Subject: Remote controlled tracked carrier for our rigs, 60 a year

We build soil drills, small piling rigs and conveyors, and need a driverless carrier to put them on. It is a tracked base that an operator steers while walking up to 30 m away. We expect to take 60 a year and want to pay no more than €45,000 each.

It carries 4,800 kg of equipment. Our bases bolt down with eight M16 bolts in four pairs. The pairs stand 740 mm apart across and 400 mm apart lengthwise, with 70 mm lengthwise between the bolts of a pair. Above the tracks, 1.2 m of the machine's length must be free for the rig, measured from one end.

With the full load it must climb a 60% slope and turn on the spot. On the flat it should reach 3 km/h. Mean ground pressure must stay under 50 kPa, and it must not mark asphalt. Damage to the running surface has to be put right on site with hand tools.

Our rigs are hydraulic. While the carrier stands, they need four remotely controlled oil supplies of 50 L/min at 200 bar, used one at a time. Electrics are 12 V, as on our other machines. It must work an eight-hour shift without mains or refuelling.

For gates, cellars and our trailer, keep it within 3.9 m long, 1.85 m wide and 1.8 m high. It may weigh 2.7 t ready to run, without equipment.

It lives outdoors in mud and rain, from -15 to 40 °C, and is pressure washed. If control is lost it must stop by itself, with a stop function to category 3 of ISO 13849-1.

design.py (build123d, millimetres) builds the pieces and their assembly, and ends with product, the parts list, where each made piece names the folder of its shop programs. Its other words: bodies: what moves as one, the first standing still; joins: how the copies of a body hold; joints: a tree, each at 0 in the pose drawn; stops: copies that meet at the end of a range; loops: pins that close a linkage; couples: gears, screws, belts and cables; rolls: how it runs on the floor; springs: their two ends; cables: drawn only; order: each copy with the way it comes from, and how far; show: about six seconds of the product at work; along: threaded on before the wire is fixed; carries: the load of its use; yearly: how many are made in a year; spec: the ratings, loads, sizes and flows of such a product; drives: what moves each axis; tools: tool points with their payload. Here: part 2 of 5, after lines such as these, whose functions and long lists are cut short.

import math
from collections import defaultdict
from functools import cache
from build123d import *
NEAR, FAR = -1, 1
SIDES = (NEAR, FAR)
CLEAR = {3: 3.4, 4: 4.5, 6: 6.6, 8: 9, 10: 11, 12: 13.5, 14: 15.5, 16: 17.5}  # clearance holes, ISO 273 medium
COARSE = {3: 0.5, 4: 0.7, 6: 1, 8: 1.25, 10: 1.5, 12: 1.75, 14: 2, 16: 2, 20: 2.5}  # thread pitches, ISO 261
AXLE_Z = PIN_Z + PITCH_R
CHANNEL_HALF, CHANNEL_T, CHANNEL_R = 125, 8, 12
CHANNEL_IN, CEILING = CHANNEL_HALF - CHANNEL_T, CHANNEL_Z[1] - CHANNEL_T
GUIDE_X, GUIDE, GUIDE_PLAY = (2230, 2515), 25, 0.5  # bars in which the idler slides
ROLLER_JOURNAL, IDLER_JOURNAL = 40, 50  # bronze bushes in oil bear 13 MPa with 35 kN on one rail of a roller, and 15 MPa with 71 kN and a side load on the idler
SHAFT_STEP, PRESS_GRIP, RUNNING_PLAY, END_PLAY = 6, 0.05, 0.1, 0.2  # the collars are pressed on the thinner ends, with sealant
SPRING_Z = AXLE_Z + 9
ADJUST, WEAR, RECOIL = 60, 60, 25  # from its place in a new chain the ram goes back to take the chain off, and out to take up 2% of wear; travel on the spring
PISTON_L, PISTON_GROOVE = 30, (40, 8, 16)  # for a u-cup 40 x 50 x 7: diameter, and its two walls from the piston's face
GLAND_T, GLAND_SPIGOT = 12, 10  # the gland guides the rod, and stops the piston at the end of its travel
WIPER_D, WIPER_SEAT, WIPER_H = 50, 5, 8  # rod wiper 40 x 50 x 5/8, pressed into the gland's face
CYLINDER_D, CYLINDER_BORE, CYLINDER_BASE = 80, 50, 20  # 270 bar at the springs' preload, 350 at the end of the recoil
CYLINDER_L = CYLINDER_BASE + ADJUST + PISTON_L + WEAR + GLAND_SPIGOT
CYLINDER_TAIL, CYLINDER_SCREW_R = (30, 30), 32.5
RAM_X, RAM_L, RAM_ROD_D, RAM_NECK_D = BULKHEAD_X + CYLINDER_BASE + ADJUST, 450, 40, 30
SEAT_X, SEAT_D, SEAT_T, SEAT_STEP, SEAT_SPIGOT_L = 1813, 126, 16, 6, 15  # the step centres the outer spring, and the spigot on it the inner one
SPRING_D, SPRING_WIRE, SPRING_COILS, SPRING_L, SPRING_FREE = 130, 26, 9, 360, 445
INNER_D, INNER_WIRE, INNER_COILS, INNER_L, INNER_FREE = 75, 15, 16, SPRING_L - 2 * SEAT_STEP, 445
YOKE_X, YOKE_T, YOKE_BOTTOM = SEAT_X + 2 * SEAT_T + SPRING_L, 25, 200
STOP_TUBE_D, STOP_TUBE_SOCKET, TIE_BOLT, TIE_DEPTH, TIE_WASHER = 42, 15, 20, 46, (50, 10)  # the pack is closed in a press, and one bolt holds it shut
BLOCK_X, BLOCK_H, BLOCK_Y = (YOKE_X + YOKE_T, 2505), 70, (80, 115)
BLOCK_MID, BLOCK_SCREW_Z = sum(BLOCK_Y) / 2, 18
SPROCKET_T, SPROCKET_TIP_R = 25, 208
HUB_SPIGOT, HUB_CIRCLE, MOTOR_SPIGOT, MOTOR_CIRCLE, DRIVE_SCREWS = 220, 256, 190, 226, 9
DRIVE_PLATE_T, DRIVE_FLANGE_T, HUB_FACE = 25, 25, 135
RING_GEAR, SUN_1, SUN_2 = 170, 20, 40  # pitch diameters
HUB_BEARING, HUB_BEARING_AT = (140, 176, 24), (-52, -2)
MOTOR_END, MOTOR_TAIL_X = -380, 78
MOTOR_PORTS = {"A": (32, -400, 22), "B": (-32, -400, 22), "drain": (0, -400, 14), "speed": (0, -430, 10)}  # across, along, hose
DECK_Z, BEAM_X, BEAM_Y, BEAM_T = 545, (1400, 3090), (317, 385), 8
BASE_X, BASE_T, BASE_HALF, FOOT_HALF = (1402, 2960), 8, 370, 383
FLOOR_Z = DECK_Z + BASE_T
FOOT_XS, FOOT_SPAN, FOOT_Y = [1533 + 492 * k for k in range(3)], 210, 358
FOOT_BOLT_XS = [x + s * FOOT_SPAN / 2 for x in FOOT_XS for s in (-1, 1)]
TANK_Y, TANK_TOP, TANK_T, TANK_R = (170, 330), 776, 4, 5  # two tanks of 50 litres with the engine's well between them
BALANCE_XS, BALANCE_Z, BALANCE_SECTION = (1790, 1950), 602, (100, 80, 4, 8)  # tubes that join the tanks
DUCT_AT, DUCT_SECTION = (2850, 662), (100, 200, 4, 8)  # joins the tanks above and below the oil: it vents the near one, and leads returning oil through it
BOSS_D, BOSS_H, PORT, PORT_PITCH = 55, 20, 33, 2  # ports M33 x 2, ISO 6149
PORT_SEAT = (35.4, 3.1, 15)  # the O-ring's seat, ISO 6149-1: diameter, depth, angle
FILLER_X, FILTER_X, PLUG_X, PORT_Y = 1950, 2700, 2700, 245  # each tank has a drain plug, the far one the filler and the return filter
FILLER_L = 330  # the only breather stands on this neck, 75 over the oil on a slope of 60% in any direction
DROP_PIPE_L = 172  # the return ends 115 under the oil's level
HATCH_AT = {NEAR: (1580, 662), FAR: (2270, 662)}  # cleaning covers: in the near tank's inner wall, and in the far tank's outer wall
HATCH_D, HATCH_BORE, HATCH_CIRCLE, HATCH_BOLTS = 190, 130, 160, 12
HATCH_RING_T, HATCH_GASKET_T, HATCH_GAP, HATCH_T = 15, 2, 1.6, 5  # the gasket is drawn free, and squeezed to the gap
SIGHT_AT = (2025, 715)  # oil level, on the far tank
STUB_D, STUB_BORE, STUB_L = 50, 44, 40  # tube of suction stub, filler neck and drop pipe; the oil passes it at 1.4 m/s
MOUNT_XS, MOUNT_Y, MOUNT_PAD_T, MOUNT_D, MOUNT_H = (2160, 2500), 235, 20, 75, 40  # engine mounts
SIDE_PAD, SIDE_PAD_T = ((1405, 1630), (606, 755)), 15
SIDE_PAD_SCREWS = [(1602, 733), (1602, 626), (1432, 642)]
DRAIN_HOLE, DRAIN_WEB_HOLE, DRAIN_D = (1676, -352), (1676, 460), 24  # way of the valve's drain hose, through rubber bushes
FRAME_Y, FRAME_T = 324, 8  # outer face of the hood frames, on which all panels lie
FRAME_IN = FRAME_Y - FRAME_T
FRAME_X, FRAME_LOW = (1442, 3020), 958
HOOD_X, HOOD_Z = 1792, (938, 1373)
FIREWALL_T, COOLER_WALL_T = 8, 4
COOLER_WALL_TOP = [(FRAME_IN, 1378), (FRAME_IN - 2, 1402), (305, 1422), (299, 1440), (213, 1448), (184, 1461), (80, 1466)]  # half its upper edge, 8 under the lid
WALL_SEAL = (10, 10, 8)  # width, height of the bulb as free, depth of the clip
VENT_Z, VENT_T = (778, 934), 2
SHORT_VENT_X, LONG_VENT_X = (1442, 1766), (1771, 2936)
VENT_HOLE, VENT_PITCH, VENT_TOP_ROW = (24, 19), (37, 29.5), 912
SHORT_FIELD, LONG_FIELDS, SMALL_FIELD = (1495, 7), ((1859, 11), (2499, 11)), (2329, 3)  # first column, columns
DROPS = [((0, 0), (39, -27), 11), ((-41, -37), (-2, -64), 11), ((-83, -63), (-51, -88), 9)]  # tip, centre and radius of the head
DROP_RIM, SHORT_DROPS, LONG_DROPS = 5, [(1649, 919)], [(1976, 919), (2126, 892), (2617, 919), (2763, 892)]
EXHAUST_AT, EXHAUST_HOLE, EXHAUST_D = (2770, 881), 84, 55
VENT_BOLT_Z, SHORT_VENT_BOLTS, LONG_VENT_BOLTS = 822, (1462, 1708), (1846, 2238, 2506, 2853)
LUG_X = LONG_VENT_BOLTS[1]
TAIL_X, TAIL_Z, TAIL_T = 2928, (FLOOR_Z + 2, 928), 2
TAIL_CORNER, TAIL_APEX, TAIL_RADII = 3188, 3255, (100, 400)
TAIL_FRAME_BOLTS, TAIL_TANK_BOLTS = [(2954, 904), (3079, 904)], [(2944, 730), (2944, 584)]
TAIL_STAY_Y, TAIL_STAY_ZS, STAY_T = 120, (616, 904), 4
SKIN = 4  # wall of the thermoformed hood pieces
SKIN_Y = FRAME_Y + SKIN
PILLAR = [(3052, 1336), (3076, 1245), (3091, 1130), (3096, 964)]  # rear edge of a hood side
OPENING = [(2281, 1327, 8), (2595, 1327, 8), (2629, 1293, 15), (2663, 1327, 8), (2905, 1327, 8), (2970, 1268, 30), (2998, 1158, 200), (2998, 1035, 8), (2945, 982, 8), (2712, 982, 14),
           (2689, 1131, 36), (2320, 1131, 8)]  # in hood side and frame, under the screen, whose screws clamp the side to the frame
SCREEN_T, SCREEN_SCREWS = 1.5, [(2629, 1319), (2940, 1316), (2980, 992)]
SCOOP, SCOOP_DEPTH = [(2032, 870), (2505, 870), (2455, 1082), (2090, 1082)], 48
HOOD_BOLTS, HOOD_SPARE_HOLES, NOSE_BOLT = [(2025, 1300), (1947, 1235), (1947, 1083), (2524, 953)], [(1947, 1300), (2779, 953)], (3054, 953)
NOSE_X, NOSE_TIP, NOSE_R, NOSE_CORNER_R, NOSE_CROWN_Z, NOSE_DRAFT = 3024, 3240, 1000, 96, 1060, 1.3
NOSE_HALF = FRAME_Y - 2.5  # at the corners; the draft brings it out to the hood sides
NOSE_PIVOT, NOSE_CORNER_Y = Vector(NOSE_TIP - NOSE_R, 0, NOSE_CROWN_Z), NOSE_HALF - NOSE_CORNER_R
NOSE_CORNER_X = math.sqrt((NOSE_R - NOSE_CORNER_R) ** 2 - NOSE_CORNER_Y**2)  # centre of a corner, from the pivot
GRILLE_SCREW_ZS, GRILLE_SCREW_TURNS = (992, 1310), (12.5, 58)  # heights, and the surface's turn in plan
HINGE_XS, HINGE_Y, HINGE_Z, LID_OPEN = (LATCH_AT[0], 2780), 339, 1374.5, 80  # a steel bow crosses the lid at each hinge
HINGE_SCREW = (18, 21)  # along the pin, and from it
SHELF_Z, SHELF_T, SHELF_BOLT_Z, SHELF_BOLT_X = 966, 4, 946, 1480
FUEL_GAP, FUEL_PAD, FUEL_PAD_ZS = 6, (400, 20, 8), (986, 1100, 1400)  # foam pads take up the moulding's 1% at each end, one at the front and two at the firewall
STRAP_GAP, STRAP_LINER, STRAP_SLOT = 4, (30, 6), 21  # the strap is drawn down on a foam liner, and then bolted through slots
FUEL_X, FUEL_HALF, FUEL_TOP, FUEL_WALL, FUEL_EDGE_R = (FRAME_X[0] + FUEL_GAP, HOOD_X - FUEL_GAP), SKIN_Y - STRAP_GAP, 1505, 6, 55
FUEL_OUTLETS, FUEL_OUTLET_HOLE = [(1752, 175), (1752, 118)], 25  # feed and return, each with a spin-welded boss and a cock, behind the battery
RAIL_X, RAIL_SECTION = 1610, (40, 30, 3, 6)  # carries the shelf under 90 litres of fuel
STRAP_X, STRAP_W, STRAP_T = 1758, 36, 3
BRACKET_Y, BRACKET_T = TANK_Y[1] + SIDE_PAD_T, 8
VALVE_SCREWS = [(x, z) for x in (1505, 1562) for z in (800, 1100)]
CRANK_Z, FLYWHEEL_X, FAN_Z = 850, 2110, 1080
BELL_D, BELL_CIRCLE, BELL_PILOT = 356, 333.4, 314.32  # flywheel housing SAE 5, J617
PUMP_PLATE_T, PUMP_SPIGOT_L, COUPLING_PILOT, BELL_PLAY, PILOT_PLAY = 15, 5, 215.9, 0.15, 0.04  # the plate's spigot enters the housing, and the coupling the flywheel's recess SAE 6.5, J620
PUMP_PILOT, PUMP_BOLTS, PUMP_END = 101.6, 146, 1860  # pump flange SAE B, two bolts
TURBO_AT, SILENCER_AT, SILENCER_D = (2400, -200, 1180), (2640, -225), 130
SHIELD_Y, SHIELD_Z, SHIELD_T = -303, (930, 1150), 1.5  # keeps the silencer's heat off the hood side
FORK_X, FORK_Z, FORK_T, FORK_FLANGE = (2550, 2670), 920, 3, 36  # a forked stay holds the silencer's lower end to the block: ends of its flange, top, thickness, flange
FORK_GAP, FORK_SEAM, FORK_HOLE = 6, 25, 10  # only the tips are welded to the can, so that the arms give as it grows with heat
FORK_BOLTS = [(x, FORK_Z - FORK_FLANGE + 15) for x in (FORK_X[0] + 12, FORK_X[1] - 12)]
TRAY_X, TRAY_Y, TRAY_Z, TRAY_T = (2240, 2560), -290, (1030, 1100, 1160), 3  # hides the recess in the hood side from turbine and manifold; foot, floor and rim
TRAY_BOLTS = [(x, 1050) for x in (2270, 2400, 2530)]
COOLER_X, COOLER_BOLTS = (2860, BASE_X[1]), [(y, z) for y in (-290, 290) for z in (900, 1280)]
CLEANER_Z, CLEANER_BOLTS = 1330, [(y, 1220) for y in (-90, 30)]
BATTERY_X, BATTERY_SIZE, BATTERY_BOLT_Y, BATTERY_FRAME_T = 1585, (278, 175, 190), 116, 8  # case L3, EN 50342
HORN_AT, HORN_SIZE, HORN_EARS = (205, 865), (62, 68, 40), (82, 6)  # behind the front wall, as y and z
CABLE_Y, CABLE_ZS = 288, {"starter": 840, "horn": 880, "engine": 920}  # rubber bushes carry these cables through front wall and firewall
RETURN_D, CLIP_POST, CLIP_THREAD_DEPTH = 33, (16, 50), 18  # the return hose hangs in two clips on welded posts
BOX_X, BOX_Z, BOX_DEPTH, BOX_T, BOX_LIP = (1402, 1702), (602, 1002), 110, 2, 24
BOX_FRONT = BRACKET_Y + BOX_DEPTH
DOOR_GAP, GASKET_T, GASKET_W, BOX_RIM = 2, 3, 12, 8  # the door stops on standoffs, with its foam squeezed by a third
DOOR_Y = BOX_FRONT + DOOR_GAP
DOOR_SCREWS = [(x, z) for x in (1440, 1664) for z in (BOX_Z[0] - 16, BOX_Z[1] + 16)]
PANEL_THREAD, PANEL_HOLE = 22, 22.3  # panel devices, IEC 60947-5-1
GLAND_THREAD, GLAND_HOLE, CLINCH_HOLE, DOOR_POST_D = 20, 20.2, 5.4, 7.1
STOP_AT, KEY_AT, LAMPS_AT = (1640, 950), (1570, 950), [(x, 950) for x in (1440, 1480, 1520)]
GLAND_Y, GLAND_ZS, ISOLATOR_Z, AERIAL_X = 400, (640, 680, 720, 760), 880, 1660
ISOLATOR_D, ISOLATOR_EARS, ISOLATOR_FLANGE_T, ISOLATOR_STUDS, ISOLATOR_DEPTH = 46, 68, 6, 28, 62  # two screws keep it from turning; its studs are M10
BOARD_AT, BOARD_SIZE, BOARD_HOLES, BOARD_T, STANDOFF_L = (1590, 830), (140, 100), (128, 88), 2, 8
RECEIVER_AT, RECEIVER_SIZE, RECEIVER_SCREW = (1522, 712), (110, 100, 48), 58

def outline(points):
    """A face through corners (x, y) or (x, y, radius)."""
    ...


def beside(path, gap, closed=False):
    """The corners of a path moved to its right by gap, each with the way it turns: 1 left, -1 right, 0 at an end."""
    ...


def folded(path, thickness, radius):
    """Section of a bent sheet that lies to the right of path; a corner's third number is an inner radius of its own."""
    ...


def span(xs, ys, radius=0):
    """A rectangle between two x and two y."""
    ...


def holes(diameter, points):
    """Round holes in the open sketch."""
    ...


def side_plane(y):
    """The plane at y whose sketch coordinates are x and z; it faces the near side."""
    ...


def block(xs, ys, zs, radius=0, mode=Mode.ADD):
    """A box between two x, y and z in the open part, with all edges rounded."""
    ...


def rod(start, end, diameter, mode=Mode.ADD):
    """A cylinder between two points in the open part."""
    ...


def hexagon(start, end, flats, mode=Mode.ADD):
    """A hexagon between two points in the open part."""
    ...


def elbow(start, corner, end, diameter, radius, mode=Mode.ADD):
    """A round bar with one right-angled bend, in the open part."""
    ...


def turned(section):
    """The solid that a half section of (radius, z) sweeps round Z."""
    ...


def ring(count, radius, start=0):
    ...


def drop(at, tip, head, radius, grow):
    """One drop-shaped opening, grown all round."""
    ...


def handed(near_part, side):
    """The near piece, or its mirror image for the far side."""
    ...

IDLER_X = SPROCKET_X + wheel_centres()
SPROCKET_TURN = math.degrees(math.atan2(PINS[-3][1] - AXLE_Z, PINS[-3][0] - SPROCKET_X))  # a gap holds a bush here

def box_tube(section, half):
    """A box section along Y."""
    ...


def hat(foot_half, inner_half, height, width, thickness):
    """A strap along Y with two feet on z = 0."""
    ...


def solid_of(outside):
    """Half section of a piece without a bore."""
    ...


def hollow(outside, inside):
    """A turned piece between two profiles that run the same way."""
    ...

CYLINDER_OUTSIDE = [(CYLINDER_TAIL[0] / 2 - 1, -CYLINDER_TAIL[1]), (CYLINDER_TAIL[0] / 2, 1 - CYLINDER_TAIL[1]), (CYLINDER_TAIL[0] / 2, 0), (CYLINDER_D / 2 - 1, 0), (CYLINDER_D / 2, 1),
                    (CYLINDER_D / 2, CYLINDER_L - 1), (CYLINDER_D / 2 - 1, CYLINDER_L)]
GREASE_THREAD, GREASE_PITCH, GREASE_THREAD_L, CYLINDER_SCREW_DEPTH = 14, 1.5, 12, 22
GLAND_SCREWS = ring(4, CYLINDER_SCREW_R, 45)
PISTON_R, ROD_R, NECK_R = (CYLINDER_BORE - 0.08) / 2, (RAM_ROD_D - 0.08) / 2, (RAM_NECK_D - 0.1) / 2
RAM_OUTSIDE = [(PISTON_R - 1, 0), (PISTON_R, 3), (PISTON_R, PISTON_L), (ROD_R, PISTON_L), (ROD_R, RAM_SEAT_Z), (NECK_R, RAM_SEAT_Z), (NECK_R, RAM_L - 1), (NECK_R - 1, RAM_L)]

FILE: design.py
GLAND_OUTSIDE = [(PISTON_R - 0.5, -GLAND_SPIGOT), (PISTON_R, 0.5 - GLAND_SPIGOT), (PISTON_R, 0), (CYLINDER_D / 2, 0), (CYLINDER_D / 2, GLAND_T - 0.5), (CYLINDER_D / 2 - 0.5, GLAND_T)]
GLAND_INSIDE = [(RAM_ROD_D / 2 + 1, -GLAND_SPIGOT), (RAM_ROD_D / 2, 1 - GLAND_SPIGOT), (RAM_ROD_D / 2, GLAND_T - WIPER_SEAT - 0.5), (RAM_ROD_D / 2 + 0.5, GLAND_T - WIPER_SEAT),
                (WIPER_D / 2, GLAND_T - WIPER_SEAT), (WIPER_D / 2, GLAND_T - 0.5), (WIPER_D / 2 + 0.5, GLAND_T)]
SEAT_STEP_R, SEAT_SPIGOT_R, SEAT_L = SPRING_D / 2 - SPRING_WIRE - 0.5, INNER_D / 2 - INNER_WIRE - 0.5, SEAT_T + SEAT_SPIGOT_L
SEAT_OUTSIDE = [(SEAT_D / 2 - 1, 0), (SEAT_D / 2, 1), (SEAT_D / 2, SEAT_T), (SEAT_STEP_R, SEAT_T), (SEAT_STEP_R, SEAT_T + SEAT_STEP - 1), (SEAT_STEP_R - 1, SEAT_T + SEAT_STEP),
                (SEAT_SPIGOT_R, SEAT_T + SEAT_STEP), (SEAT_SPIGOT_R, SEAT_L - 1), (SEAT_SPIGOT_R - 1, SEAT_L)]
SEAT_INSIDE = [(RAM_NECK_D / 2 + 0.5, 0), (RAM_NECK_D / 2, 0.5), (RAM_NECK_D / 2, SEAT_L - 0.5), (RAM_NECK_D / 2 + 0.5, SEAT_L)]
STOP_TUBE_X = RAM_X + RAM_L - STOP_TUBE_SOCKET
STOP_TUBE_L, STOP_TUBE_SHOULDER = YOKE_X + YOKE_T - STOP_TUBE_X, YOKE_X - SEAT_L - RECOIL - STOP_TUBE_X
STOP_TUBE_OUTSIDE = [(STOP_TUBE_D / 2 - 1, 0), (STOP_TUBE_D / 2, 1), (STOP_TUBE_D / 2, STOP_TUBE_SHOULDER), (NECK_R, STOP_TUBE_SHOULDER), (NECK_R, STOP_TUBE_L - 0.5), (NECK_R - 0.5, STOP_TUBE_L)]
STOP_TUBE_INSIDE = [(RAM_NECK_D / 2 + 0.5, 0), (RAM_NECK_D / 2, 0.5), (RAM_NECK_D / 2, STOP_TUBE_SOCKET), (TIE_BOLT / 2 + 0.5, STOP_TUBE_SOCKET), (TIE_BOLT / 2 + 0.5, STOP_TUBE_L)]


def make_grease_cylinder():
    tail, bore = -CYLINDER_TAIL[1], CYLINDER_BORE / 2
    with BuildPart() as part:
        add(turned(solid_of(CYLINDER_OUTSIDE)))
        add(turned(solid_of([(bore, CYLINDER_BASE), (bore, CYLINDER_L - 4), (bore + 1, CYLINDER_L)])), mode=Mode.SUBTRACT)
        rod((0, 0, tail), (0, 0, CYLINDER_BASE), GREASE_THREAD - GREASE_PITCH, Mode.SUBTRACT)
        rod((0, 0, tail), (0, 0, tail + GREASE_THREAD_L + 4), GREASE_THREAD, Mode.SUBTRACT)
        for x, y in ring(2, CYLINDER_SCREW_R):
            rod((x, y, 0), (x, y, CYLINDER_SCREW_DEPTH), 8, Mode.SUBTRACT)
        for x, y in GLAND_SCREWS:
            rod((x, y, CYLINDER_L), (x, y, CYLINDER_L - CYLINDER_SCREW_DEPTH), 8, Mode.SUBTRACT)
    return part.part


def make_cylinder_gland():
    with BuildPart() as part:
        add(hollow(GLAND_OUTSIDE, GLAND_INSIDE))
        for x, y in GLAND_SCREWS:
            rod((x, y, 0), (x, y, GLAND_T), CLEAR[8], Mode.SUBTRACT)
    return part.part


def make_tensioner_ram():
    floor, front, back = PISTON_GROOVE
    with BuildPart() as part:
        add(turned(solid_of(RAM_OUTSIDE)))
        add(turned([(floor / 2, front), (CYLINDER_BORE, front), (CYLINDER_BORE, back), (floor / 2, back)]), mode=Mode.SUBTRACT)
        rod((0, 0, RAM_L), (0, 0, RAM_L - TIE_DEPTH), TIE_BOLT, Mode.SUBTRACT)
        rod((0, 0, RAM_L), (0, 0, RAM_L - TIE_DEPTH - 6), TIE_BOLT - COARSE[TIE_BOLT], Mode.SUBTRACT)
    return part.part


def make_stop_tube():
    """Lengthens the ram; the sliding seat meets its shoulder at the end of the recoil."""
    return hollow(STOP_TUBE_OUTSIDE, STOP_TUBE_INSIDE)


def make_tie_washer():
    return sleeve(TIE_BOLT + 1, *TIE_WASHER)


def make_spring_seat():
    return hollow(SEAT_OUTSIDE, SEAT_INSIDE)


def make_recoil_spring():
    return sleeve(SPRING_D - 2 * SPRING_WIRE, SPRING_D, SPRING_L)


def make_inner_spring():
    return sleeve(INNER_D - 2 * INNER_WIRE, INNER_D, INNER_L)


def make_yoke_plate():
    wing, middle, low, high = BLOCK_Y[1] - 3, CHANNEL_IN - GUIDE - 12, AXLE_Z - BLOCK_H / 2 + 1, AXLE_Z + BLOCK_H / 2 - 1
    right = [(middle - 6, YOKE_BOTTOM, 8), (middle + 3, low), (wing, low, 4), (wing, high, 4), (middle, high, 6), (SEAT_D / 2, SPRING_Z + SEAT_D / 2, 8)]
    with BuildPart() as part:
        with BuildSketch(Plane.YZ.offset(YOKE_X)):
            add(outline(right + [(-p[0], *p[1:]) for p in right[::-1]]))
            holes(RAM_NECK_D + 2, [(0, SPRING_Z)])
            holes(CLEAR[12], [(s * BLOCK_MID, AXLE_Z + k * BLOCK_SCREW_Z) for s in SIDES for k in (-1, 1)])
        extrude(amount=YOKE_T)
    return part.part


BLOCK_NOSE, BLOCK_TAIL, BLOCK_T, BLOCK_THREAD_DEPTH = round(BLOCK_X[1] - IDLER_X), BLOCK_X[0] - IDLER_X, BLOCK_Y[1] - BLOCK_Y[0], 26


def make_slide_block():
    """One arm of the yoke, about the idler's axle."""
    with BuildPart() as part:
        with BuildSketch():
            add(span((BLOCK_TAIL, BLOCK_NOSE), (-BLOCK_H / 2, BLOCK_H / 2)))
            holes(IDLER_JOURNAL - SHAFT_STEP, [(0, 0)])
        extrude(amount=BLOCK_T / 2, both=True)
        for s in SIDES:
            rod((BLOCK_TAIL, s * BLOCK_SCREW_Z, 0), (BLOCK_TAIL + BLOCK_THREAD_DEPTH, s * BLOCK_SCREW_Z, 0), 12, Mode.SUBTRACT)
        rod((0, 0, 0), (BLOCK_NOSE, 0, 0), 10, Mode.SUBTRACT)  # a set screw keeps the axle from turning
    return part.part


# ================================================================ travel drive, a bought unit
DRIVE_SEAT = -CHANNEL_HALF  # face that bears on the drive plate
STAGE_1, STAGE_2 = (76, 108), (16, 60)


def make_drive_motor():
    """Valve block, motor housing, flange, spindle and the fixed planet carrier of the second stage."""
    spindle, planet = HUB_BEARING[0] / 2, (RING_GEAR - SUN_2) / 2
    with BuildPart() as part:
        add(turned([(0, -292), (88, -292), (MOTOR_SPIGOT / 2 - 3, -280), (MOTOR_SPIGOT / 2 - 3, -150), (MOTOR_SPIGOT / 2, -147), (MOTOR_SPIGOT / 2, DRIVE_SEAT), (130, DRIVE_SEAT),
                    (130, DRIVE_SEAT + DRIVE_FLANGE_T), (104, DRIVE_SEAT + DRIVE_FLANGE_T), (104, -82), (spindle + 4, -82), (spindle + 4, HUB_BEARING_AT[0] - 12), (spindle, HUB_BEARING_AT[0] - 12),
                    (spindle, STAGE_2[0] - 1), (SUN_2 / 2 + 0.05, STAGE_2[0] - 1), (SUN_2 / 2 + 0.05, -12), (10.05, -12), (10.05, -40), (52, -40), (52, -140), (78, -160), (78, -268), (0, -268)]))
        block((-60, 60), (-58, 58), (MOTOR_END, -290), 8)
        rod((0, 0, -268), (0, 0, -258), 92)  # swash plate
        for x, y in ring(4, (RING_GEAR + SUN_2) / 4, 45):
            rod((x, y, STAGE_2[0] - 2), (x, y, STAGE_2[1] + 2), 24)
            rod((x, y, STAGE_2[0] + 1), (x, y, STAGE_2[1]), planet - 0.6)
        for across, along, hose in MOTOR_PORTS.values():
            x = -30 if along < -410 else 10
            elbow((x, across, MOTOR_END + 2), (x, across, along), (MOTOR_TAIL_X, across, along), hose * 0.8, 13)
        for x, y in ring(DRIVE_SCREWS, MOTOR_CIRCLE / 2):
            rod((x, y, DRIVE_SEAT), (x, y, DRIVE_SEAT + DRIVE_FLANGE_T), 14, Mode.SUBTRACT)
    return part.part


def make_drive_rotor():
    """Cylinder barrel with nine pistons, shaft and first sun."""
    with BuildPart() as part:
        add(turned(solid_of([(14, -257.8), (14, -236), (52, -236), (52, -166), (20, -166), (20, -40.2), (10, -40.2), (10, HUB_FACE - 14.2)])))
        for x, y in ring(9, 36):
            rod((x, y, -254), (x, y, -236), 18)
    return part.part


def make_drive_brake():
    """Spring-applied disc pack round the shaft."""
    discs = [p for z in range(-132, -84, 12) for p in ((46, z), (21, z), (21, z + 6), (46, z + 6))]
    return turned([(52, -132), *discs[1:], (46, -60), (52, -60)])


def make_drive_carrier():
    """First planet stage with the second sun."""
    with BuildPart() as part:
        add(turned([(10.2, -11.8), (SUN_2 / 2, -11.8), (SUN_2 / 2, STAGE_2[1] + 5), (70, STAGE_2[1] + 5), (70, STAGE_1[0] - 1), (10.2, STAGE_1[0] - 1)]))
        for x, y in ring(3, (RING_GEAR + SUN_1) / 4):
            rod((x, y, STAGE_1[0] - 2), (x, y, STAGE_1[1] + 2), 22)
            rod((x, y, STAGE_1[0]), (x, y, STAGE_1[1]), (RING_GEAR - SUN_1) / 2 - 0.6)
    return part.part


def make_drive_hub():
    """The turning housing with its ring gear, sprocket flange and end cover."""
    flange, seat = -SPROCKET_T / 2, HUB_BEARING[1] / 2
    first, second = HUB_BEARING_AT
    with BuildPart() as part:
        add(turned([(100, -80), (112, -80), (112, flange - DRIVE_FLANGE_T), (143, flange - DRIVE_FLANGE_T), (143, flange), (HUB_SPIGOT / 2, flange), (HUB_SPIGOT / 2, 32, 4), (99, 48, 10), (96, HUB_FACE, 8),
                    (86, HUB_FACE), (84, HUB_FACE - 4), (0, HUB_FACE - 4), (0, HUB_FACE - 14), (RING_GEAR / 2, HUB_FACE - 14), (RING_GEAR / 2, second + 14), (seat, second + 14), (seat, second - 12),
                    (seat - 4, second - 12), (seat - 4, first + 12), (seat, first + 12), (seat, -66), (100, -66)]))
        for x, y in ring(DRIVE_SCREWS, HUB_CIRCLE / 2):
            rod((x, y, flange), (x, y, flange - DRIVE_FLANGE_T), 14, Mode.SUBTRACT)
        for x, y in ring(2, 60, 20 - SPROCKET_TURN):  # oil plugs
            rod((x, y, HUB_FACE - 5), (x, y, HUB_FACE - 1), 22)
            hexagon((x, y, HUB_FACE - 1), (x, y, HUB_FACE + 2), 13)
    return part.part


def make_drive_tag():
    """The maker's plate on the end cover."""
    with BuildPart() as part:
        with BuildSketch(Plane.XY.offset(HUB_FACE - 4)):
            with Locations(Location((26, 16), -58)):
                RectangleRounded(84, 32, 3)
        extrude(amount=0.8)
    return part.part


def make_drive_seal():
    """Metal face seal."""
    return turned([(84, -82), (99.8, -82), (99.8, -67), (84, -67)])


def bearing_ring(size, outer):
    """Inner ring with its balls, or outer ring with its groove, about the bearing's middle."""
    bore, outside, half = size[0] / 2, size[1] / 2, size[2] / 2
    mid, ball, land = (bore + outside) / 2, (outside - bore) * 0.3 + 0.04 * outer, outside - (outside - bore) / 3 + 0.04 * outer
    rim = outside if outer else bore
    chord = math.sqrt(ball**2 - (land - mid) ** 2)
    corners = [(land, chord), (land, half), (rim, half), (rim, -half), (land, -half), (land, -chord)]
    with BuildPart() as part:
        with BuildSketch(Plane.XZ):
            add(Face(Wire([Edge.make_three_point_arc(corners[-1], (mid + ball, 0), corners[0]), *Wire.make_polygon(corners, close=False).edges()])))
        revolve(axis=Axis.Z)
    return part.part


def make_hub_bearing_inner():
    return bearing_ring(HUB_BEARING, False)


def make_hub_bearing_outer():
    return bearing_ring(HUB_BEARING, True)


def make_rod_seal():
    """U-cup on the piston, heel on z = 0, lips toward +Z; they are drawn free, 0.4 into groove and bore."""
    floor, bore = PISTON_GROOVE[0] / 2, CYLINDER_BORE / 2
    return turned([(floor + 0.1, 0), (bore - 0.1, 0), (bore + 0.4, 5.8), (bore - 0.4, 7), (bore - 1.5, 7), (floor + 2.5, 4), (floor + 1.5, 7), (floor + 0.4, 7), (floor - 0.4, 5.8)])


def make_rod_wiper():
    """Keeps mud and water out of the bore; its case stands on z = 0, and case and lip are drawn free."""
    case, bore = WIPER_D / 2 + 0.1, RAM_ROD_D / 2
    return turned([(bore + 1, 0), (case - 0.5, 0), (case, 1), (case, WIPER_SEAT), (bore + 2.5, WIPER_SEAT), (bore + 0.5, WIPER_H), (bore - 0.4, WIPER_H), (bore + 1, WIPER_SEAT - 1)])


def make_grease_nipple():
    """The adjuster's valve: a nipple toward +X with a ball check behind it, and on top a bleed screw that lets the grease out toward +Y."""
    with BuildPart() as part:
        rod((0, 0, -GREASE_THREAD_L), (0, 0, 0), GREASE_THREAD)
        hexagon((0, 0, 0), (0, 0, 26), 19)
        rod((0, 0, 18), (20, 0, 18), 5)
        rod((17.5, 0, 18), (21, 0, 18), 6.5)
        rod((0, 0, 26), (0, 0, 29), 8)
        hexagon((0, 0, 29), (0, 0, 35), 10)
        rod((0, 0, -GREASE_THREAD_L), (0, 0, 16), 4, Mode.SUBTRACT)
        rod((0, 4, 22), (0, 12, 22), 3, Mode.SUBTRACT)
    return part.part


# ================================================================ oil tank base; handed pieces are drawn for the near side
def make_base_plate():
    front, rear = BASE_X
    edge = [(front, FOOT_HALF, 8)]
    for k, x in enumerate(FOOT_XS):
        start, end = x - FOOT_SPAN / 2 - 26, x + FOOT_SPAN / 2 + 26
        edge += [(start - 12, BASE_HALF), (start, FOOT_HALF, 8)] * (k > 0) + [(end, FOOT_HALF, 8), (end + 12, BASE_HALF)]
    edge += [(rear, BASE_HALF, 8)]
    with BuildPart() as part:
        with BuildSketch(Plane.XY.offset(DECK_Z)):
            add(outline(edge + [(p[0], -p[1], *p[2:]) for p in edge[::-1]]))
            add(span((2040, 2880), (-150, 150), 40), mode=Mode.SUBTRACT)  # under the sump
            holes(CLEAR[12], [(x, s * FOOT_Y) for x in FOOT_BOLT_XS for s in SIDES])
            holes(CLEAR[8], [(BATTERY_X, s * BATTERY_BOLT_Y) for s in SIDES])
            holes(DRAIN_D, [DRAIN_HOLE])
            holes(PORT + 3, [(PLUG_X, s * PORT_Y) for s in SIDES])
        extrude(amount=BASE_T)
    return part.part


def tank_shell(side):
    """Outer wall and top of an oil tank."""
    inner, outer = TANK_Y
    with BuildPart() as part:
        with BuildSketch(Plane.YZ.offset(BASE_X[0])):
            add(folded([(-outer, FLOOR_Z), (-outer, TANK_TOP), (-inner, TANK_TOP)], TANK_T, TANK_R))
        extrude(amount=BASE_X[1] - BASE_X[0])
        block((TAIL_X - 4, BASE_X[1]), (-outer, -inner), (TANK_TOP - 14, TANK_TOP), mode=Mode.SUBTRACT)  # the wall runs on over the tail panel
        for x, z in TAIL_TANK_BOLTS:
            rod((x, -outer, z), (x, TANK_T - outer, z), CLEAR[8], Mode.SUBTRACT)
        if side == FAR:
            for (x, z), diameter in ((SIGHT_AT, PORT + 3), (HATCH_AT[FAR], HATCH_BORE)):
                rod((x, -outer, z), (x, TANK_T - outer, z), diameter, Mode.SUBTRACT)
            for x in (FILLER_X, FILTER_X):
                rod((x, -PORT_Y, TANK_TOP), (x, -PORT_Y, TANK_TOP - TANK_T), PORT + 3, Mode.SUBTRACT)
    return handed(part.part, side)


def make_near_tank_shell():
    return tank_shell(NEAR)


def make_far_tank_shell():
    return tank_shell(FAR)


def tank_wall(side):
    """Inner wall of an oil tank."""
    with BuildPart() as part:
        with BuildSketch(Plane.XZ):
            add(span((BASE_X[0], TAIL_X - 4), (FLOOR_Z, TANK_TOP - TANK_T)))
            for (width, height, wall, corner), spots in ((BALANCE_SECTION, [(x, BALANCE_Z) for x in BALANCE_XS]), (DUCT_SECTION, [DUCT_AT])):
                with Locations(*spots):
                    RectangleRounded(width - 2 * wall, height - 2 * wall, corner - wall, mode=Mode.SUBTRACT)
            if side == NEAR:
                holes(HATCH_BORE, [HATCH_AT[NEAR]])
        extrude(amount=TANK_T / 2, both=True)
    return part.part


def make_tank_wall():
    return tank_wall(FAR)


def make_near_tank_wall():
    return tank_wall(NEAR)


def make_tank_end():
    inner, outer, top = TANK_Y[0] + TANK_T, TANK_Y[1] - TANK_T, TANK_TOP - TANK_T
    with BuildPart() as part:
        with BuildSketch(Plane.YZ):
            add(outline([(inner, FLOOR_Z), (outer, FLOOR_Z), (outer, top, TANK_R + 0.5), (inner, top)]))
        extrude(amount=TANK_T / 2, both=True)
    return part.part


def make_balance_tube():
    with BuildPart() as part:
        add(box_tube(BALANCE_SECTION, TANK_Y[0]))
        rod((0, 0, 0), (0, 0, BALANCE_SECTION[1]), STUB_BORE, Mode.SUBTRACT)
    return part.part


def make_cross_duct():
    return box_tube(DUCT_SECTION, TANK_Y[0])


def make_filler_neck():
    return sleeve(STUB_BORE, STUB_D, FILLER_L)


def make_drop_pipe():
    return sleeve(STUB_BORE, STUB_D, DROP_PIPE_L)


def hatch_disc(bore, bolt_hole, thickness):
    with BuildPart() as part:
        with BuildSketch():
            Circle(HATCH_D / 2)
            holes(bolt_hole, ring(HATCH_BOLTS, HATCH_CIRCLE / 2))
            if bore:
                holes(bore, [(0, 0)])
        extrude(amount=thickness)
    return part.part


def make_hatch_ring():
    """Welded tight to the tank's wall, which closes its threads."""
    return hatch_disc(HATCH_BORE, 8, HATCH_RING_T)


def make_hatch_gasket():
    return hatch_disc(HATCH_BORE, CLEAR[8], HATCH_GASKET_T)


def make_hatch_cover():
    return hatch_disc(0, CLEAR[8], HATCH_T)


def make_suction_stub():
    return sleeve(STUB_BORE, STUB_D, STUB_L)


def make_shelf_rail():
    return box_tube(RAIL_SECTION, FRAME_IN)


def make_clip_post():
    diameter, length = CLIP_POST
    with BuildPart() as part:
        rod((0, 0, 0), (0, 0, length), diameter)
        rod((0, 0, length), (0, 0, length - CLIP_THREAD_DEPTH), 8, Mode.SUBTRACT)
        rod((0, 0, length), (0, 0, length - CLIP_THREAD_DEPTH - 4), 8 - COARSE[8], Mode.SUBTRACT)
    return part.part


BOSS_OUTSIDE = [(BOSS_D / 2, 0), (BOSS_D / 2, BOSS_H - 1), (BOSS_D / 2 - 1, BOSS_H)]
SEAT_FOOT_R = PORT_SEAT[0] / 2 - PORT_SEAT[1] * math.tan(math.radians(PORT_SEAT[2]))


def port_profile(radius):
    """The O-ring's seat from the boss's face down, and its run at 45 degrees into a hole of this radius."""
    foot = BOSS_H - PORT_SEAT[1]
    return [(PORT_SEAT[0] / 2, BOSS_H), (SEAT_FOOT_R, foot), (radius, foot - SEAT_FOOT_R + radius)]


def make_tank_boss():
    return turned(BOSS_OUTSIDE + port_profile(PORT / 2) + [(PORT / 2, 0)])


def make_foot_gusset():
    with BuildPart() as part:
        with BuildSketch(Plane.YZ):
            add(outline([(0, 0), (42, 0), (42, 8), (8, 51), (0, 51)]))
        extrude(amount=BASE_T / 2, both=True)
    return part.part


def make_mount_pad():
    with BuildPart() as part:
        with BuildSketch():
            Circle(MOUNT_D / 2 + 2.5)
            holes(12, [(0, 0)])
        extrude(amount=MOUNT_PAD_T)
    return part.part


def make_side_pad():
    with BuildPart() as part:
        with BuildSketch(Plane.XZ):
            add(span(*SIDE_PAD, 12))
            add(span((1470, 1565), (640, 722), 15), mode=Mode.SUBTRACT)
            holes(10, SIDE_PAD_SCREWS)
        extrude(amount=SIDE_PAD_T / 2, both=True)
    return part.part


def hood_frame(side):
    """The plate behind vents and hood side."""
    (front, rear), foot, tab, head = FRAME_X, TANK_TOP, VENT_BOLT_Z + 15, VENT_Z[1] - 8
    with BuildPart() as part:
        with BuildSketch(Plane.XZ):
            add(outline([(front, foot), (1480, foot), (1480, head), (1733, head), (1733, tab), (1692, tab), (1692, foot), (1862, foot), (1862, tab), (1843, tab), (1843, head), (2040, head),
                         (2076, 1094, 15), (2470, 1094, 15), (2504, 930), (2490, 915), (2490, foot), (2522, foot), (2522, head), (2885, head), (2885, tab), (2837, tab), (2837, foot),
                         (2975, foot), (2975, 886), (3097, 886, 8), (3097, 922, 8), (rear, 922), (rear, HOOD_Z[1] - 4, 8), (HOOD_X, HOOD_Z[1] - 4), (HOOD_X, FRAME_LOW), (front, FRAME_LOW)]))
            add(outline(OPENING), mode=Mode.SUBTRACT)
            add(span((2060, 2225), (1140, 1330), 20), mode=Mode.SUBTRACT)
            vent_bolts = [(x, VENT_BOLT_Z) for x in SHORT_VENT_BOLTS + LONG_VENT_BOLTS if x != LUG_X]
            holes(8, [*vent_bolts, *HOOD_BOLTS, *SCREEN_SCREWS, *TAIL_FRAME_BOLTS, (SHELF_BOLT_X, SHELF_BOLT_Z), (STRAP_X, SHELF_BOLT_Z)])
            if side == FAR:
                holes(6, hinge_screws(-1))
        extrude(amount=FRAME_T / 2, both=True)
    return part.part


def make_near_hood_frame():
    return hood_frame(NEAR)


def make_far_hood_frame():
    return hood_frame(FAR)


def make_vent_lug():
    with BuildPart() as part:
        with BuildSketch(Plane.XZ):
            add(outline([(LUG_X - 16, TANK_TOP), (LUG_X + 40, TANK_TOP), (LUG_X + 40, VENT_BOLT_Z + 15, 8), (LUG_X - 16, VENT_BOLT_Z + 15, 8)]))
            holes(8, [(LUG_X, VENT_BOLT_Z)])
        extrude(amount=FRAME_T / 2, both=True)
    return part.part


HORN_SCREWS = [(HORN_AT[0], HORN_AT[1] + s * HORN_EARS[0] / 2) for s in SIDES]
FIREWALL_BUSHES = [(CABLE_Y, CABLE_ZS[name]) for name in ("starter", "engine")]


def make_front_wall():
    """Closes the base under the fuel tank, and stops that tank."""
    with BuildPart() as part:
        with BuildSketch(Plane.YZ.offset(FRAME_X[0])):
            add(outline([(-FRAME_Y, TANK_TOP), (-150, TANK_TOP), (-150, 890, 30), (150, 890, 30), (150, TANK_TOP), (FRAME_Y, TANK_TOP), (FRAME_Y, SHELF_Z), (250, SHELF_Z), (220, SHELF_Z + 30, 10),
                         (-220, SHELF_Z + 30, 10), (-250, SHELF_Z), (-FRAME_Y, SHELF_Z)]))
            holes(DRAIN_D, [(CABLE_Y, z) for z in CABLE_ZS.values()])
            holes(CLEAR[6], HORN_SCREWS)
        extrude(amount=-TANK_T)
    return part.part


def make_firewall():
    """Stands between fuel tank and engine."""
    right = [(170, TANK_TOP + 150, 20), (260, TANK_TOP), (FRAME_IN, TANK_TOP), (FRAME_IN, HOOD_Z[1] - 4), (FRAME_IN - 6, HOOD_Z[1] + 5), (FRAME_IN - 10, 1485, 55)]
    with BuildPart() as part:
        with BuildSketch(Plane.YZ.offset(HOOD_X)):
            add(outline(right + [(-p[0], *p[1:]) for p in right[::-1]]))
            holes(6, CLEANER_BOLTS)
            holes(DRAIN_D, FIREWALL_BUSHES)
        extrude(amount=FIREWALL_T)
    return part.part


def cooler_wall_top():
    """The upper edge, from the far side over to the near one."""
    return COOLER_WALL_TOP + [(-y, z) for y, z in COOLER_WALL_TOP[::-1]]


def make_wall_seal():
    """Edge trim with a foam bulb, on which the lid shuts; drawn free."""
    (width, bulb, clip), path = WALL_SEAL, cooler_wall_top()
    band = lambda out: outline([p[:2] for p in beside(path, out) + beside(path, -clip)[::-1]])
    with BuildPart() as part:
        for out, thickness, mode in ((bulb, width, Mode.ADD), (0, COOLER_WALL_T, Mode.SUBTRACT)):
            with BuildSketch(Plane.YZ.offset(BASE_X[1] + COOLER_WALL_T / 2)):
                add(band(out))
            extrude(amount=thickness / 2, both=True, mode=mode)
    return part.part

def make_cooler_wall():
    """Carries the cooler, and parts cool air from hot up to the lid."""
    with BuildPart() as part:
        with BuildSketch(Plane.YZ.offset(BASE_X[1])):
            add(outline([(-FRAME_IN, DECK_Z + 2, 4), (FRAME_IN, DECK_Z + 2, 4), *cooler_wall_top()]))
            add(span((-250, 250), (FAN_Z - 225, FAN_Z + 240), 30), mode=Mode.SUBTRACT)
            holes(CLEAR[8], COOLER_BOLTS)
        extrude(amount=COOLER_WALL_T)
    return part.part


TAIL_SLANT = math.atan2(TAIL_APEX - TAIL_CORNER, FRAME_Y + TAIL_T)
STAY_FLANGE, STAY_BOLT = 42, 26
STAY_AT = Vector(TAIL_APEX - TAIL_STAY_Y * math.tan(TAIL_SLANT), TAIL_STAY_Y, sum(TAIL_STAY_ZS) / 2)  # between the far pair of bolts, on the tail's outside
STAY_L = (STAY_AT.X - BASE_X[1] - COOLER_WALL_T) / math.cos(TAIL_SLANT) - TAIL_T - STAY_BOLT * math.tan(TAIL_SLANT)


def make_tail_stay():
    """A fin from the cooler wall to the tail panel, whose inside is x = 0."""
    half = (TAIL_STAY_ZS[1] - TAIL_STAY_ZS[0]) / 2
    with BuildPart() as part:
        with BuildSketch():
            add(folded([(-STAY_L, STAY_BOLT), (0, STAY_BOLT), (0, STAY_BOLT - STAY_FLANGE)], STAY_T, STAY_T))
        extrude(amount=half + 18, both=True)
        with BuildSketch(Plane.XZ):
            add(outline([(-STAY_L, -70), (-40, -half - 18), (0, -half - 18), (0, half + 18), (-40, half + 18), (-STAY_L, 70)]))
        extrude(amount=STAY_FLANGE, both=True, mode=Mode.INTERSECT)
        for s in SIDES:
            rod((0, 0, s * half), (-STAY_T, 0, s * half), CLEAR[8], Mode.SUBTRACT)
    return part.part


def tail_bolts():
    """Point on the tail's outside and outward direction of the bolts in its stays."""
    return [(Vector(STAY_AT.X, s * TAIL_STAY_Y, z), Vector(math.cos(TAIL_SLANT), s * math.sin(TAIL_SLANT), 0)) for s in SIDES for z in TAIL_STAY_ZS]


def make_tail_panel():
    half, (corner, apex) = FRAME_Y + TAIL_T, TAIL_RADII
    with BuildPart() as part:
        with BuildSketch(Plane.XY.offset(TAIL_Z[0])):
            add(folded([(TAIL_X, half), (TAIL_CORNER, half, corner), (TAIL_APEX, 0, apex), (TAIL_CORNER, -half, corner), (TAIL_X, -half)], TAIL_T, 0))
        extrude(amount=TAIL_Z[1] - TAIL_Z[0])
        with BuildSketch(Plane.XZ):
            add(span((TAIL_X, LONG_VENT_X[1] + 3), (TANK_TOP - 6, TAIL_Z[1])))  # makes way for the vent strip
            with Locations(*TAIL_FRAME_BOLTS, *TAIL_TANK_BOLTS):
                Circle(CLEAR[8] / 2)
        extrude(amount=half, both=True, mode=Mode.SUBTRACT)
        for at, way in tail_bolts():
            rod(at + way, at - way * 4, CLEAR[8], Mode.SUBTRACT)
    return part.part


def vent_openings(fields, drop_sets, exhaust=False):
    """Rectangular holes in fields of (first column, columns, rows), broken by drops with rims; the outer columns end above the bolts."""
    (width, height), (step, rise) = VENT_HOLE, VENT_PITCH
    drops = [(at, *d) for at in drop_sets for d in DROPS if not exhaust or drop(at, *d, 0).distance_to(EXHAUST_AT) > EXHAUST_HOLE / 2]
    with BuildSketch() as grid:
        for first, columns, rows in fields:
            with Locations(*[(first + c * step, VENT_TOP_ROW - r * rise) for c in range(columns) for r in range(rows if 0 < c < columns - 1 else 3)]):
                Rectangle(width, height)
        add([drop(*d, DROP_RIM) for d in drops], mode=Mode.SUBTRACT)
        if exhaust:
            holes(EXHAUST_HOLE + 2 * DROP_RIM, [EXHAUST_AT])
    wide = [f for f in grid.sketch.faces() if f.area > 1.7 * f.outer_wire().length]
    return wide + [drop(*d, 0) for d in drops]


def make_short_vent():
    with BuildPart() as part:
        with BuildSketch(Plane.XZ):
            add(span(SHORT_VENT_X, VENT_Z, 2))
            add(vent_openings([(*SHORT_FIELD, 4)], SHORT_DROPS), mode=Mode.SUBTRACT)
            holes(CLEAR[8], [(x, VENT_BOLT_Z) for x in SHORT_VENT_BOLTS])
        extrude(amount=VENT_T / 2, both=True)
    return part.part


def long_vent(side):
    (bottom, top), ledge = VENT_Z, (2052, 2486)
    with BuildPart() as part:
        with BuildSketch(side_plane(-FRAME_Y)):
            add(span(LONG_VENT_X, VENT_Z, 2))
            add(span((ledge[0] - 3, ledge[1] + 3), (top - 3 * VENT_T, top)), mode=Mode.SUBTRACT)
            add(vent_openings([*((*f, 5) for f in LONG_FIELDS), (*SMALL_FIELD, 3)], LONG_DROPS, side == NEAR), mode=Mode.SUBTRACT)
            holes(CLEAR[8], [(x, VENT_BOLT_Z) for x in LONG_VENT_BOLTS])
            if side == NEAR:
                holes(EXHAUST_HOLE, [EXHAUST_AT])
        extrude(amount=VENT_T)
        with BuildSketch(Plane.YZ.offset(ledge[0])):  # the ledge is the floor of the hood's recess
            add(folded([(-FRAME_Y - VENT_T, top - 3 * VENT_T), (-FRAME_Y - VENT_T, top), (SCOOP_DEPTH - FRAME_Y + 4, top)], VENT_T, VENT_T))
        extrude(amount=ledge[1] - ledge[0])
    return handed(part.part, side)


def make_near_vent():
    return long_vent(NEAR)


def make_far_vent():
    return long_vent(FAR)


def make_fuel_shelf():
    low = SHELF_BOLT_Z - 11
    with BuildPart() as part:
        with BuildSketch(Plane.YZ.offset(FRAME_X[0] + 1)):
            add(folded([(-SKIN_Y, low), (-SKIN_Y, SHELF_Z), (SKIN_Y, SHELF_Z), (SKIN_Y, low)], SHELF_T, SHELF_T))
        extrude(amount=HOOD_X - FRAME_X[0] - 3)
        for at in FUEL_OUTLETS:
            rod((*at, SHELF_Z), (*at, SHELF_Z - SHELF_T), 50, Mode.SUBTRACT)
        for x in (SHELF_BOLT_X, STRAP_X):
            rod((x, -SKIN_Y, SHELF_BOLT_Z), (x, SKIN_Y, SHELF_BOLT_Z), CLEAR[8], Mode.SUBTRACT)
    return part.part


def strap_path(low):
    """The inside of the tank's strap, from its far foot over to its near one."""
    top = FUEL_TOP + STRAP_GAP
    return [(SKIN_Y, low), (SKIN_Y, top), (-SKIN_Y, top), (-SKIN_Y, low)]


def make_tank_strap():
    with BuildPart() as part:
        with BuildSketch(Plane.YZ.offset(STRAP_X)):
            add(folded(strap_path(SHELF_BOLT_Z - STRAP_SLOT / 2 - 6), STRAP_T, FUEL_EDGE_R + STRAP_GAP))
        extrude(amount=STRAP_W / 2, both=True)
        with BuildSketch(Plane.XZ):
            with Locations((STRAP_X, SHELF_BOLT_Z)):
                SlotOverall(STRAP_SLOT, CLEAR[8], rotation=90)
        extrude(amount=SKIN_Y + STRAP_T, both=True, mode=Mode.SUBTRACT)
    return part.part


def make_strap_liner():
    """Foam strip, drawn free."""
    width, thickness = STRAP_LINER
    with BuildPart() as part:
        with BuildSketch(Plane.YZ.offset(STRAP_X)):
            add(folded(strap_path(SHELF_Z + 15)[::-1], thickness, FUEL_EDGE_R + STRAP_GAP - thickness))
        extrude(amount=width / 2, both=True)
    return part.part


def make_tank_pad():
    """Foam strip, drawn free."""
    with BuildPart() as part:
        with BuildSketch():
            Rectangle(*FUEL_PAD[:2])
        extrude(amount=FUEL_PAD[2])
    return part.part


def make_valve_bracket():
    with BuildPart() as part:
        with BuildSketch(side_plane(-BRACKET_Y)):
            add(outline([(1402, 604, 10), (1636, 604, 18), (1636, 762, 18), (1602, 762, 10), (1602, 1176, 22), (1480, 1176, 22), (1480, 762, 10), (1402, 740, 10)]))
            holes(CLEAR[10], SIDE_PAD_SCREWS + VALVE_SCREWS)
        extrude(amount=BRACKET_T)
    return part.part


def make_battery_frame():
    length, width, _ = BATTERY_SIZE
    with BuildPart() as part:
        with BuildSketch():
            RectangleRounded(length + 28, 2 * BATTERY_BOLT_Y + 32, 10)
            RectangleRounded(length + 0.6, width + 0.6, 2, mode=Mode.SUBTRACT)
            holes(8, [(0, s * BATTERY_BOLT_Y) for s in SIDES])
        extrude(amount=BATTERY_FRAME_T)
    return part.part


BATTERY_STRAP = (BATTERY_BOLT_Y + 14, BATTERY_SIZE[1] / 2 + 1, BATTERY_SIZE[2] - BATTERY_FRAME_T, 40, 4)


def make_battery_strap():
    with BuildPart() as part:
        add(hat(*BATTERY_STRAP))
        for s in SIDES:
            rod((0, s * BATTERY_BOLT_Y, 0), (0, s * BATTERY_BOLT_Y, 4), CLEAR[8], Mode.SUBTRACT)
    return part.part


def make_pump_plate():
    """Closes the flywheel housing, whose face is z = 0; its spigot and its bore centre the pump on the crankshaft."""
    spigot, pilot = (BELL_PILOT - BELL_PLAY) / 2, (PUMP_PILOT + PILOT_PLAY) / 2
    with BuildPart() as part:
        add(turned([(pilot, -PUMP_SPIGOT_L), (spigot, -PUMP_SPIGOT_L), (spigot, 0), (BELL_D / 2, 0), (BELL_D / 2, PUMP_PLATE_T), (pilot, PUMP_PLATE_T)]))
        with BuildSketch(Plane.XY.offset(PUMP_PLATE_T)):
            for diameter, spots in ((12, ring(2, PUMP_BOLTS / 2)), (CLEAR[10], ring(8, BELL_CIRCLE / 2, 22.5))):
                with Locations(*spots):
                    Circle(diameter / 2)
        extrude(amount=-PUMP_PLATE_T - PUMP_SPIGOT_L, mode=Mode.SUBTRACT)
    return part.part


def make_turbo_shield():
    foot, floor, rim = TRAY_Z
    with BuildPart() as part:
        with BuildSketch(Plane.YZ.offset(TRAY_X[0])):
            add(folded([(TRAY_Y, rim), (TRAY_Y, floor), (-BLOCK_HALF, floor), (-BLOCK_HALF, foot)], TRAY_T, TRAY_T))
        extrude(amount=TRAY_X[1] - TRAY_X[0])
        for x, z in TRAY_BOLTS:
            rod((x, -BLOCK_HALF, z), (x, -BLOCK_HALF - TRAY_T, z), CLEAR[8], Mode.SUBTRACT)
    return part.part


def make_heat_shield():
    (x, y), half = SILENCER_AT, SILENCER_D / 2 + SHIELD_T
    with BuildPart() as part:
        with BuildSketch(Plane.XY.offset(SHIELD_Z[0])):
            add(folded([(x + half, y + 10), (x + half, SHIELD_Y), (x - half, SHIELD_Y), (x - half, y + 10)], SHIELD_T, SHIELD_T))
        extrude(amount=SHIELD_Z[1] - SHIELD_Z[0])
    return part.part


def make_silencer_stay():
    (x, y), (left, right) = SILENCER_AT, FORK_X
    arm, back = 2 * x - left, -BLOCK_HALF - 14  # the rear arm passes the timing case
    with BuildSketch() as relief:
        with Locations(SILENCER_AT):
            Circle(SILENCER_D / 2 + FORK_GAP)
        add(span((left, arm), (y + FORK_SEAM, back)), mode=Mode.INTERSECT)
        fillet(relief.vertices(), FORK_T)
    with BuildPart() as part:
        with BuildSketch(Plane.YZ.offset(left)):
            add(folded([(y, FORK_Z), (-BLOCK_HALF, FORK_Z), (-BLOCK_HALF, FORK_Z - FORK_FLANGE)], FORK_T, FORK_T))
        extrude(amount=arm - left)
        with BuildSketch(Plane.XY.offset(FORK_Z)):
            add(outline([(left, -BLOCK_HALF), (left, y, 8), (arm, y, 8), (arm, back, 30), (right, back, 6), (right, -BLOCK_HALF)]))
            add(relief.sketch, mode=Mode.SUBTRACT)
            holes(SILENCER_D, [SILENCER_AT])
        extrude(amount=-FORK_FLANGE, mode=Mode.INTERSECT)
        for bx, bz in FORK_BOLTS:
            rod((bx, -BLOCK_HALF, bz), (bx, -BLOCK_HALF - FORK_T, bz), FORK_HOLE, Mode.SUBTRACT)
    return part.part


TAILPIPE_Y, TAILPIPE_BEAD = (-386, -288), 2  # it stands 60 out of the vent, to take a hose in cellars


def make_tailpipe():
    """Its outer end is z = 0; the hose is clamped behind the rolled bead."""
    path = [(0, 0), (0, 6), (TAILPIPE_BEAD, 9), (TAILPIPE_BEAD, 11), (0, 14), (0, TAILPIPE_Y[1] - TAILPIPE_Y[0])]
    return hollow([(EXHAUST_D / 2 + r, z) for r, z in path], [(EXHAUST_D / 2 - 2 + r, z) for r, z in path])


# ================================================================ control box
def board_posts():
    return [(BOARD_AT[0] + i * BOARD_HOLES[0] / 2, BOARD_AT[1] + k * BOARD_HOLES[1] / 2) for i in SIDES for k in SIDES]


RECEIVER_SCREWS = [(RECEIVER_AT[0], RECEIVER_AT[1] + s * RECEIVER_SCREW) for s in SIDES]
ISOLATOR_SCREWS = [(GLAND_Y, ISOLATOR_Z + s * ISOLATOR_EARS / 2) for s in SIDES]


def make_control_box():
    """Back, floor and roof, with lips for the door."""
    (left, right), (bottom, top), back = BOX_X, BOX_Z, BRACKET_Y
    with BuildPart() as part:
        with BuildSketch(Plane.YZ.offset(left + BOX_T)):
            add(folded([(BOX_FRONT, bottom - BOX_LIP), (BOX_FRONT, bottom + BOX_T), (back + BOX_T, bottom + BOX_T), (back + BOX_T, top - BOX_T), (BOX_FRONT, top - BOX_T), (BOX_FRONT, top + BOX_LIP)][::-1], BOX_T, BOX_T))
        extrude(amount=right - left - 2 * BOX_T)
        with BuildSketch(side_plane(back)):
            for diameter, points in ((CLEAR[10], SIDE_PAD_SCREWS), (4.2, board_posts()), (CLINCH_HOLE, RECEIVER_SCREWS)):
                with Locations(*points):
                    Circle(diameter / 2)
        extrude(amount=-BOX_T, mode=Mode.SUBTRACT)
        for x, z in DOOR_SCREWS:
            rod((x, BOX_FRONT, z), (x, BOX_FRONT - BOX_T, z), DOOR_POST_D, Mode.SUBTRACT)
        rod((AERIAL_X, GLAND_Y, top), (AERIAL_X, GLAND_Y, top - BOX_T), PANEL_HOLE, Mode.SUBTRACT)
    return part.part


def box_end(glands):
    """A wall that is welded tight over an end of the box."""
    with BuildPart() as part:
        with BuildSketch(Plane.YZ):
            add(span((BRACKET_Y, BOX_FRONT), (BOX_Z[0] - BOX_RIM, BOX_Z[1] + BOX_RIM)))
            if glands:
                holes(GLAND_HOLE, [(GLAND_Y, z) for z in GLAND_ZS])
                holes(ISOLATOR_D + 1, [(GLAND_Y, ISOLATOR_Z)])
                holes(CLEAR[6], ISOLATOR_SCREWS)
        extrude(amount=BOX_T)
    return part.part


def make_gland_wall():
    return box_end(True)


def make_box_wall():
    return box_end(False)


def make_box_door():
    with BuildPart() as part:
        with BuildSketch(side_plane(DOOR_Y)):
            add(span((BOX_X[0] - BOX_RIM, BOX_X[1] + BOX_RIM), (BOX_Z[0] - BOX_LIP, BOX_Z[1] + BOX_LIP), 6))
            holes(CLEAR[4], DOOR_SCREWS)
            holes(PANEL_HOLE, [STOP_AT, KEY_AT, *LAMPS_AT])
        extrude(amount=-BOX_T)
    return part.part


def make_door_gasket():
    """Foam strip, drawn free."""
    with BuildPart() as part:
        with BuildSketch(side_plane(DOOR_Y)):
            add(span((BOX_X[0] - 5, BOX_X[1] + 5), (BOX_Z[0] - BOX_RIM - 2, BOX_Z[1] + BOX_RIM + 2)))
            offset(amount=-GASKET_W, mode=Mode.SUBTRACT)
        extrude(amount=GASKET_T)
    return part.part


def make_relay_board():
    with BuildPart() as part:
        with BuildSketch():
            Rectangle(*BOARD_SIZE)
            with GridLocations(*BOARD_HOLES, 2, 2):
                Circle(1.6, mode=Mode.SUBTRACT)
        extrude(amount=BOARD_T)
    return part.part


# ================================================================ hood
def scoop(grow):
    """The recess in the near hood side, grown all round."""
    lift = 20
    with BuildPart() as part:
        with BuildSketch(side_plane(-SKIN_Y - lift)):
            add(outline([p[:2] for p in beside(SCOOP, lift + grow * math.sqrt(2), True)]))
        with BuildSketch(side_plane(-SKIN_Y + SCOOP_DEPTH + grow)):
            add(outline([p[:2] for p in beside(SCOOP, grow * (math.sqrt(2) - 1) - SCOOP_DEPTH, True)]))
        loft(ruled=True)
        fillet(part.edges() - part.faces().sort_by(Axis.Y)[0].edges(), 12 + grow)
    return part.part


def hood_side_outline():
    top, *middle, bottom = PILLAR
    return [(HOOD_X, HOOD_Z[0]), (HOOD_X, HOOD_Z[1]), (top[0] + 22, HOOD_Z[1]), (top[0] + 22, top[1]), (*top, 10), *((*p, 500) for p in middle), (*bottom, 10),
            (bottom[0] + 22, bottom[1]), (bottom[0] + 22, HOOD_Z[0])]


def hinge_screws(way):
    """Screws of the upper (1) or lower (-1) hinge leaves, as x and z."""
    return [(x + s * HINGE_SCREW[0], HINGE_Z + way * HINGE_SCREW[1]) for x in HINGE_XS for s in (-1, 1)]


@cache
def hood_form(inset):
    """What lies behind the outside of the near hood side, drawn in by inset: a slab with the recess sunk in it."""
    with BuildPart() as part:
        block((HOOD_X - 40, NOSE_TIP - 80), (inset - SKIN_Y, 70 - FRAME_Y), (HOOD_Z[0] - 110, HOOD_Z[1] + 80))
        add(scoop(inset), mode=Mode.SUBTRACT)
        fillet(part.faces().sort_by(Axis.Y)[0].inner_wires()[0].edges(), 12 - inset)
    return part.part


def hood_side(side):
    with BuildPart() as part:
        with BuildSketch(side_plane(-SKIN_Y - 1)):
            add(outline(hood_side_outline()))
            add(outline(OPENING), mode=Mode.SUBTRACT)
            holes(CLEAR[8], [*HOOD_BOLTS, *HOOD_SPARE_HOLES, *SCREEN_SCREWS, NOSE_BOLT])
            if side == FAR:
                holes(CLEAR[6], hinge_screws(-1))
        extrude(amount=-SCOOP_DEPTH - 3 * SKIN)
        add(hood_form(0), mode=Mode.INTERSECT)
        add(hood_form(SKIN), mode=Mode.SUBTRACT)
    return handed(part.part, side)


def make_near_hood_side():
    return hood_side(NEAR)


def make_far_hood_side():
    return hood_side(FAR)


def bow(front, tip, half, corner, radius, draft=0):
    """Plan of the hood's end: straight sides from x = front, round corners, and a wide arc out to the tip."""
    corner_y, side = half - corner, math.radians(90 - draft)
    turn = math.asin(corner_y / (radius - corner))
    corner_x = tip - radius + (radius - corner) * math.cos(turn)
    on_corner = lambda angle, s: (corner_x + corner * math.cos(angle), s * (corner_y + corner * math.sin(angle)))
    x, y = on_corner(side, 1)
    mouth = y + (x - front) * math.tan(math.radians(draft))
    edges = [Edge.make_line((front, mouth), (front, -mouth)), Edge.make_three_point_arc(on_corner(turn, -1), (tip, 0), on_corner(turn, 1))]
    for s in SIDES:
        edges += [Edge.make_line((front, s * mouth), on_corner(side, s)),
                  Edge.make_three_point_arc(on_corner(side, s), on_corner((turn + side) / 2, s), on_corner(turn, s))]
    return Face(Wire(edges))


@cache
def nose_body(grow):
    """The solid form of the hood's end, which bulges in plan and in height."""
    pivot = Axis(NOSE_PIVOT, (0, 1, 0))
    plan = bow(NOSE_X - 200, NOSE_TIP + grow, NOSE_HALF + grow, NOSE_CORNER_R + grow, NOSE_R + grow, NOSE_DRAFT)
    with BuildPart() as part:
        revolve(plan.moved(Location((0, 0, NOSE_CROWN_Z))).rotate(pivot, 16), pivot.reverse(), 44)
    return part.part


def grille_screws(turns=GRILLE_SCREW_TURNS, sides=SIDES):
    """Point on the nose's outside and outward direction of the screws of grille and corner trims."""
    screws = []
    for side in sides:
        for z in GRILLE_SCREW_ZS:
            for turn in map(math.radians, turns):
                x, y, radius = (0, 0, NOSE_R) if turn < math.atan2(NOSE_CORNER_Y, NOSE_CORNER_X) else (NOSE_CORNER_X, NOSE_CORNER_Y, NOSE_CORNER_R)
                out, across = x + radius * math.cos(turn), y + radius * math.sin(turn)
                rise = math.asin((z - NOSE_CROWN_Z) / out)
                screws.append((Vector(NOSE_PIVOT.X + out * math.cos(rise), side * across, z),
                               Vector(math.cos(turn) * math.cos(rise), side * math.sin(turn), math.cos(turn) * math.sin(rise))))
    return screws
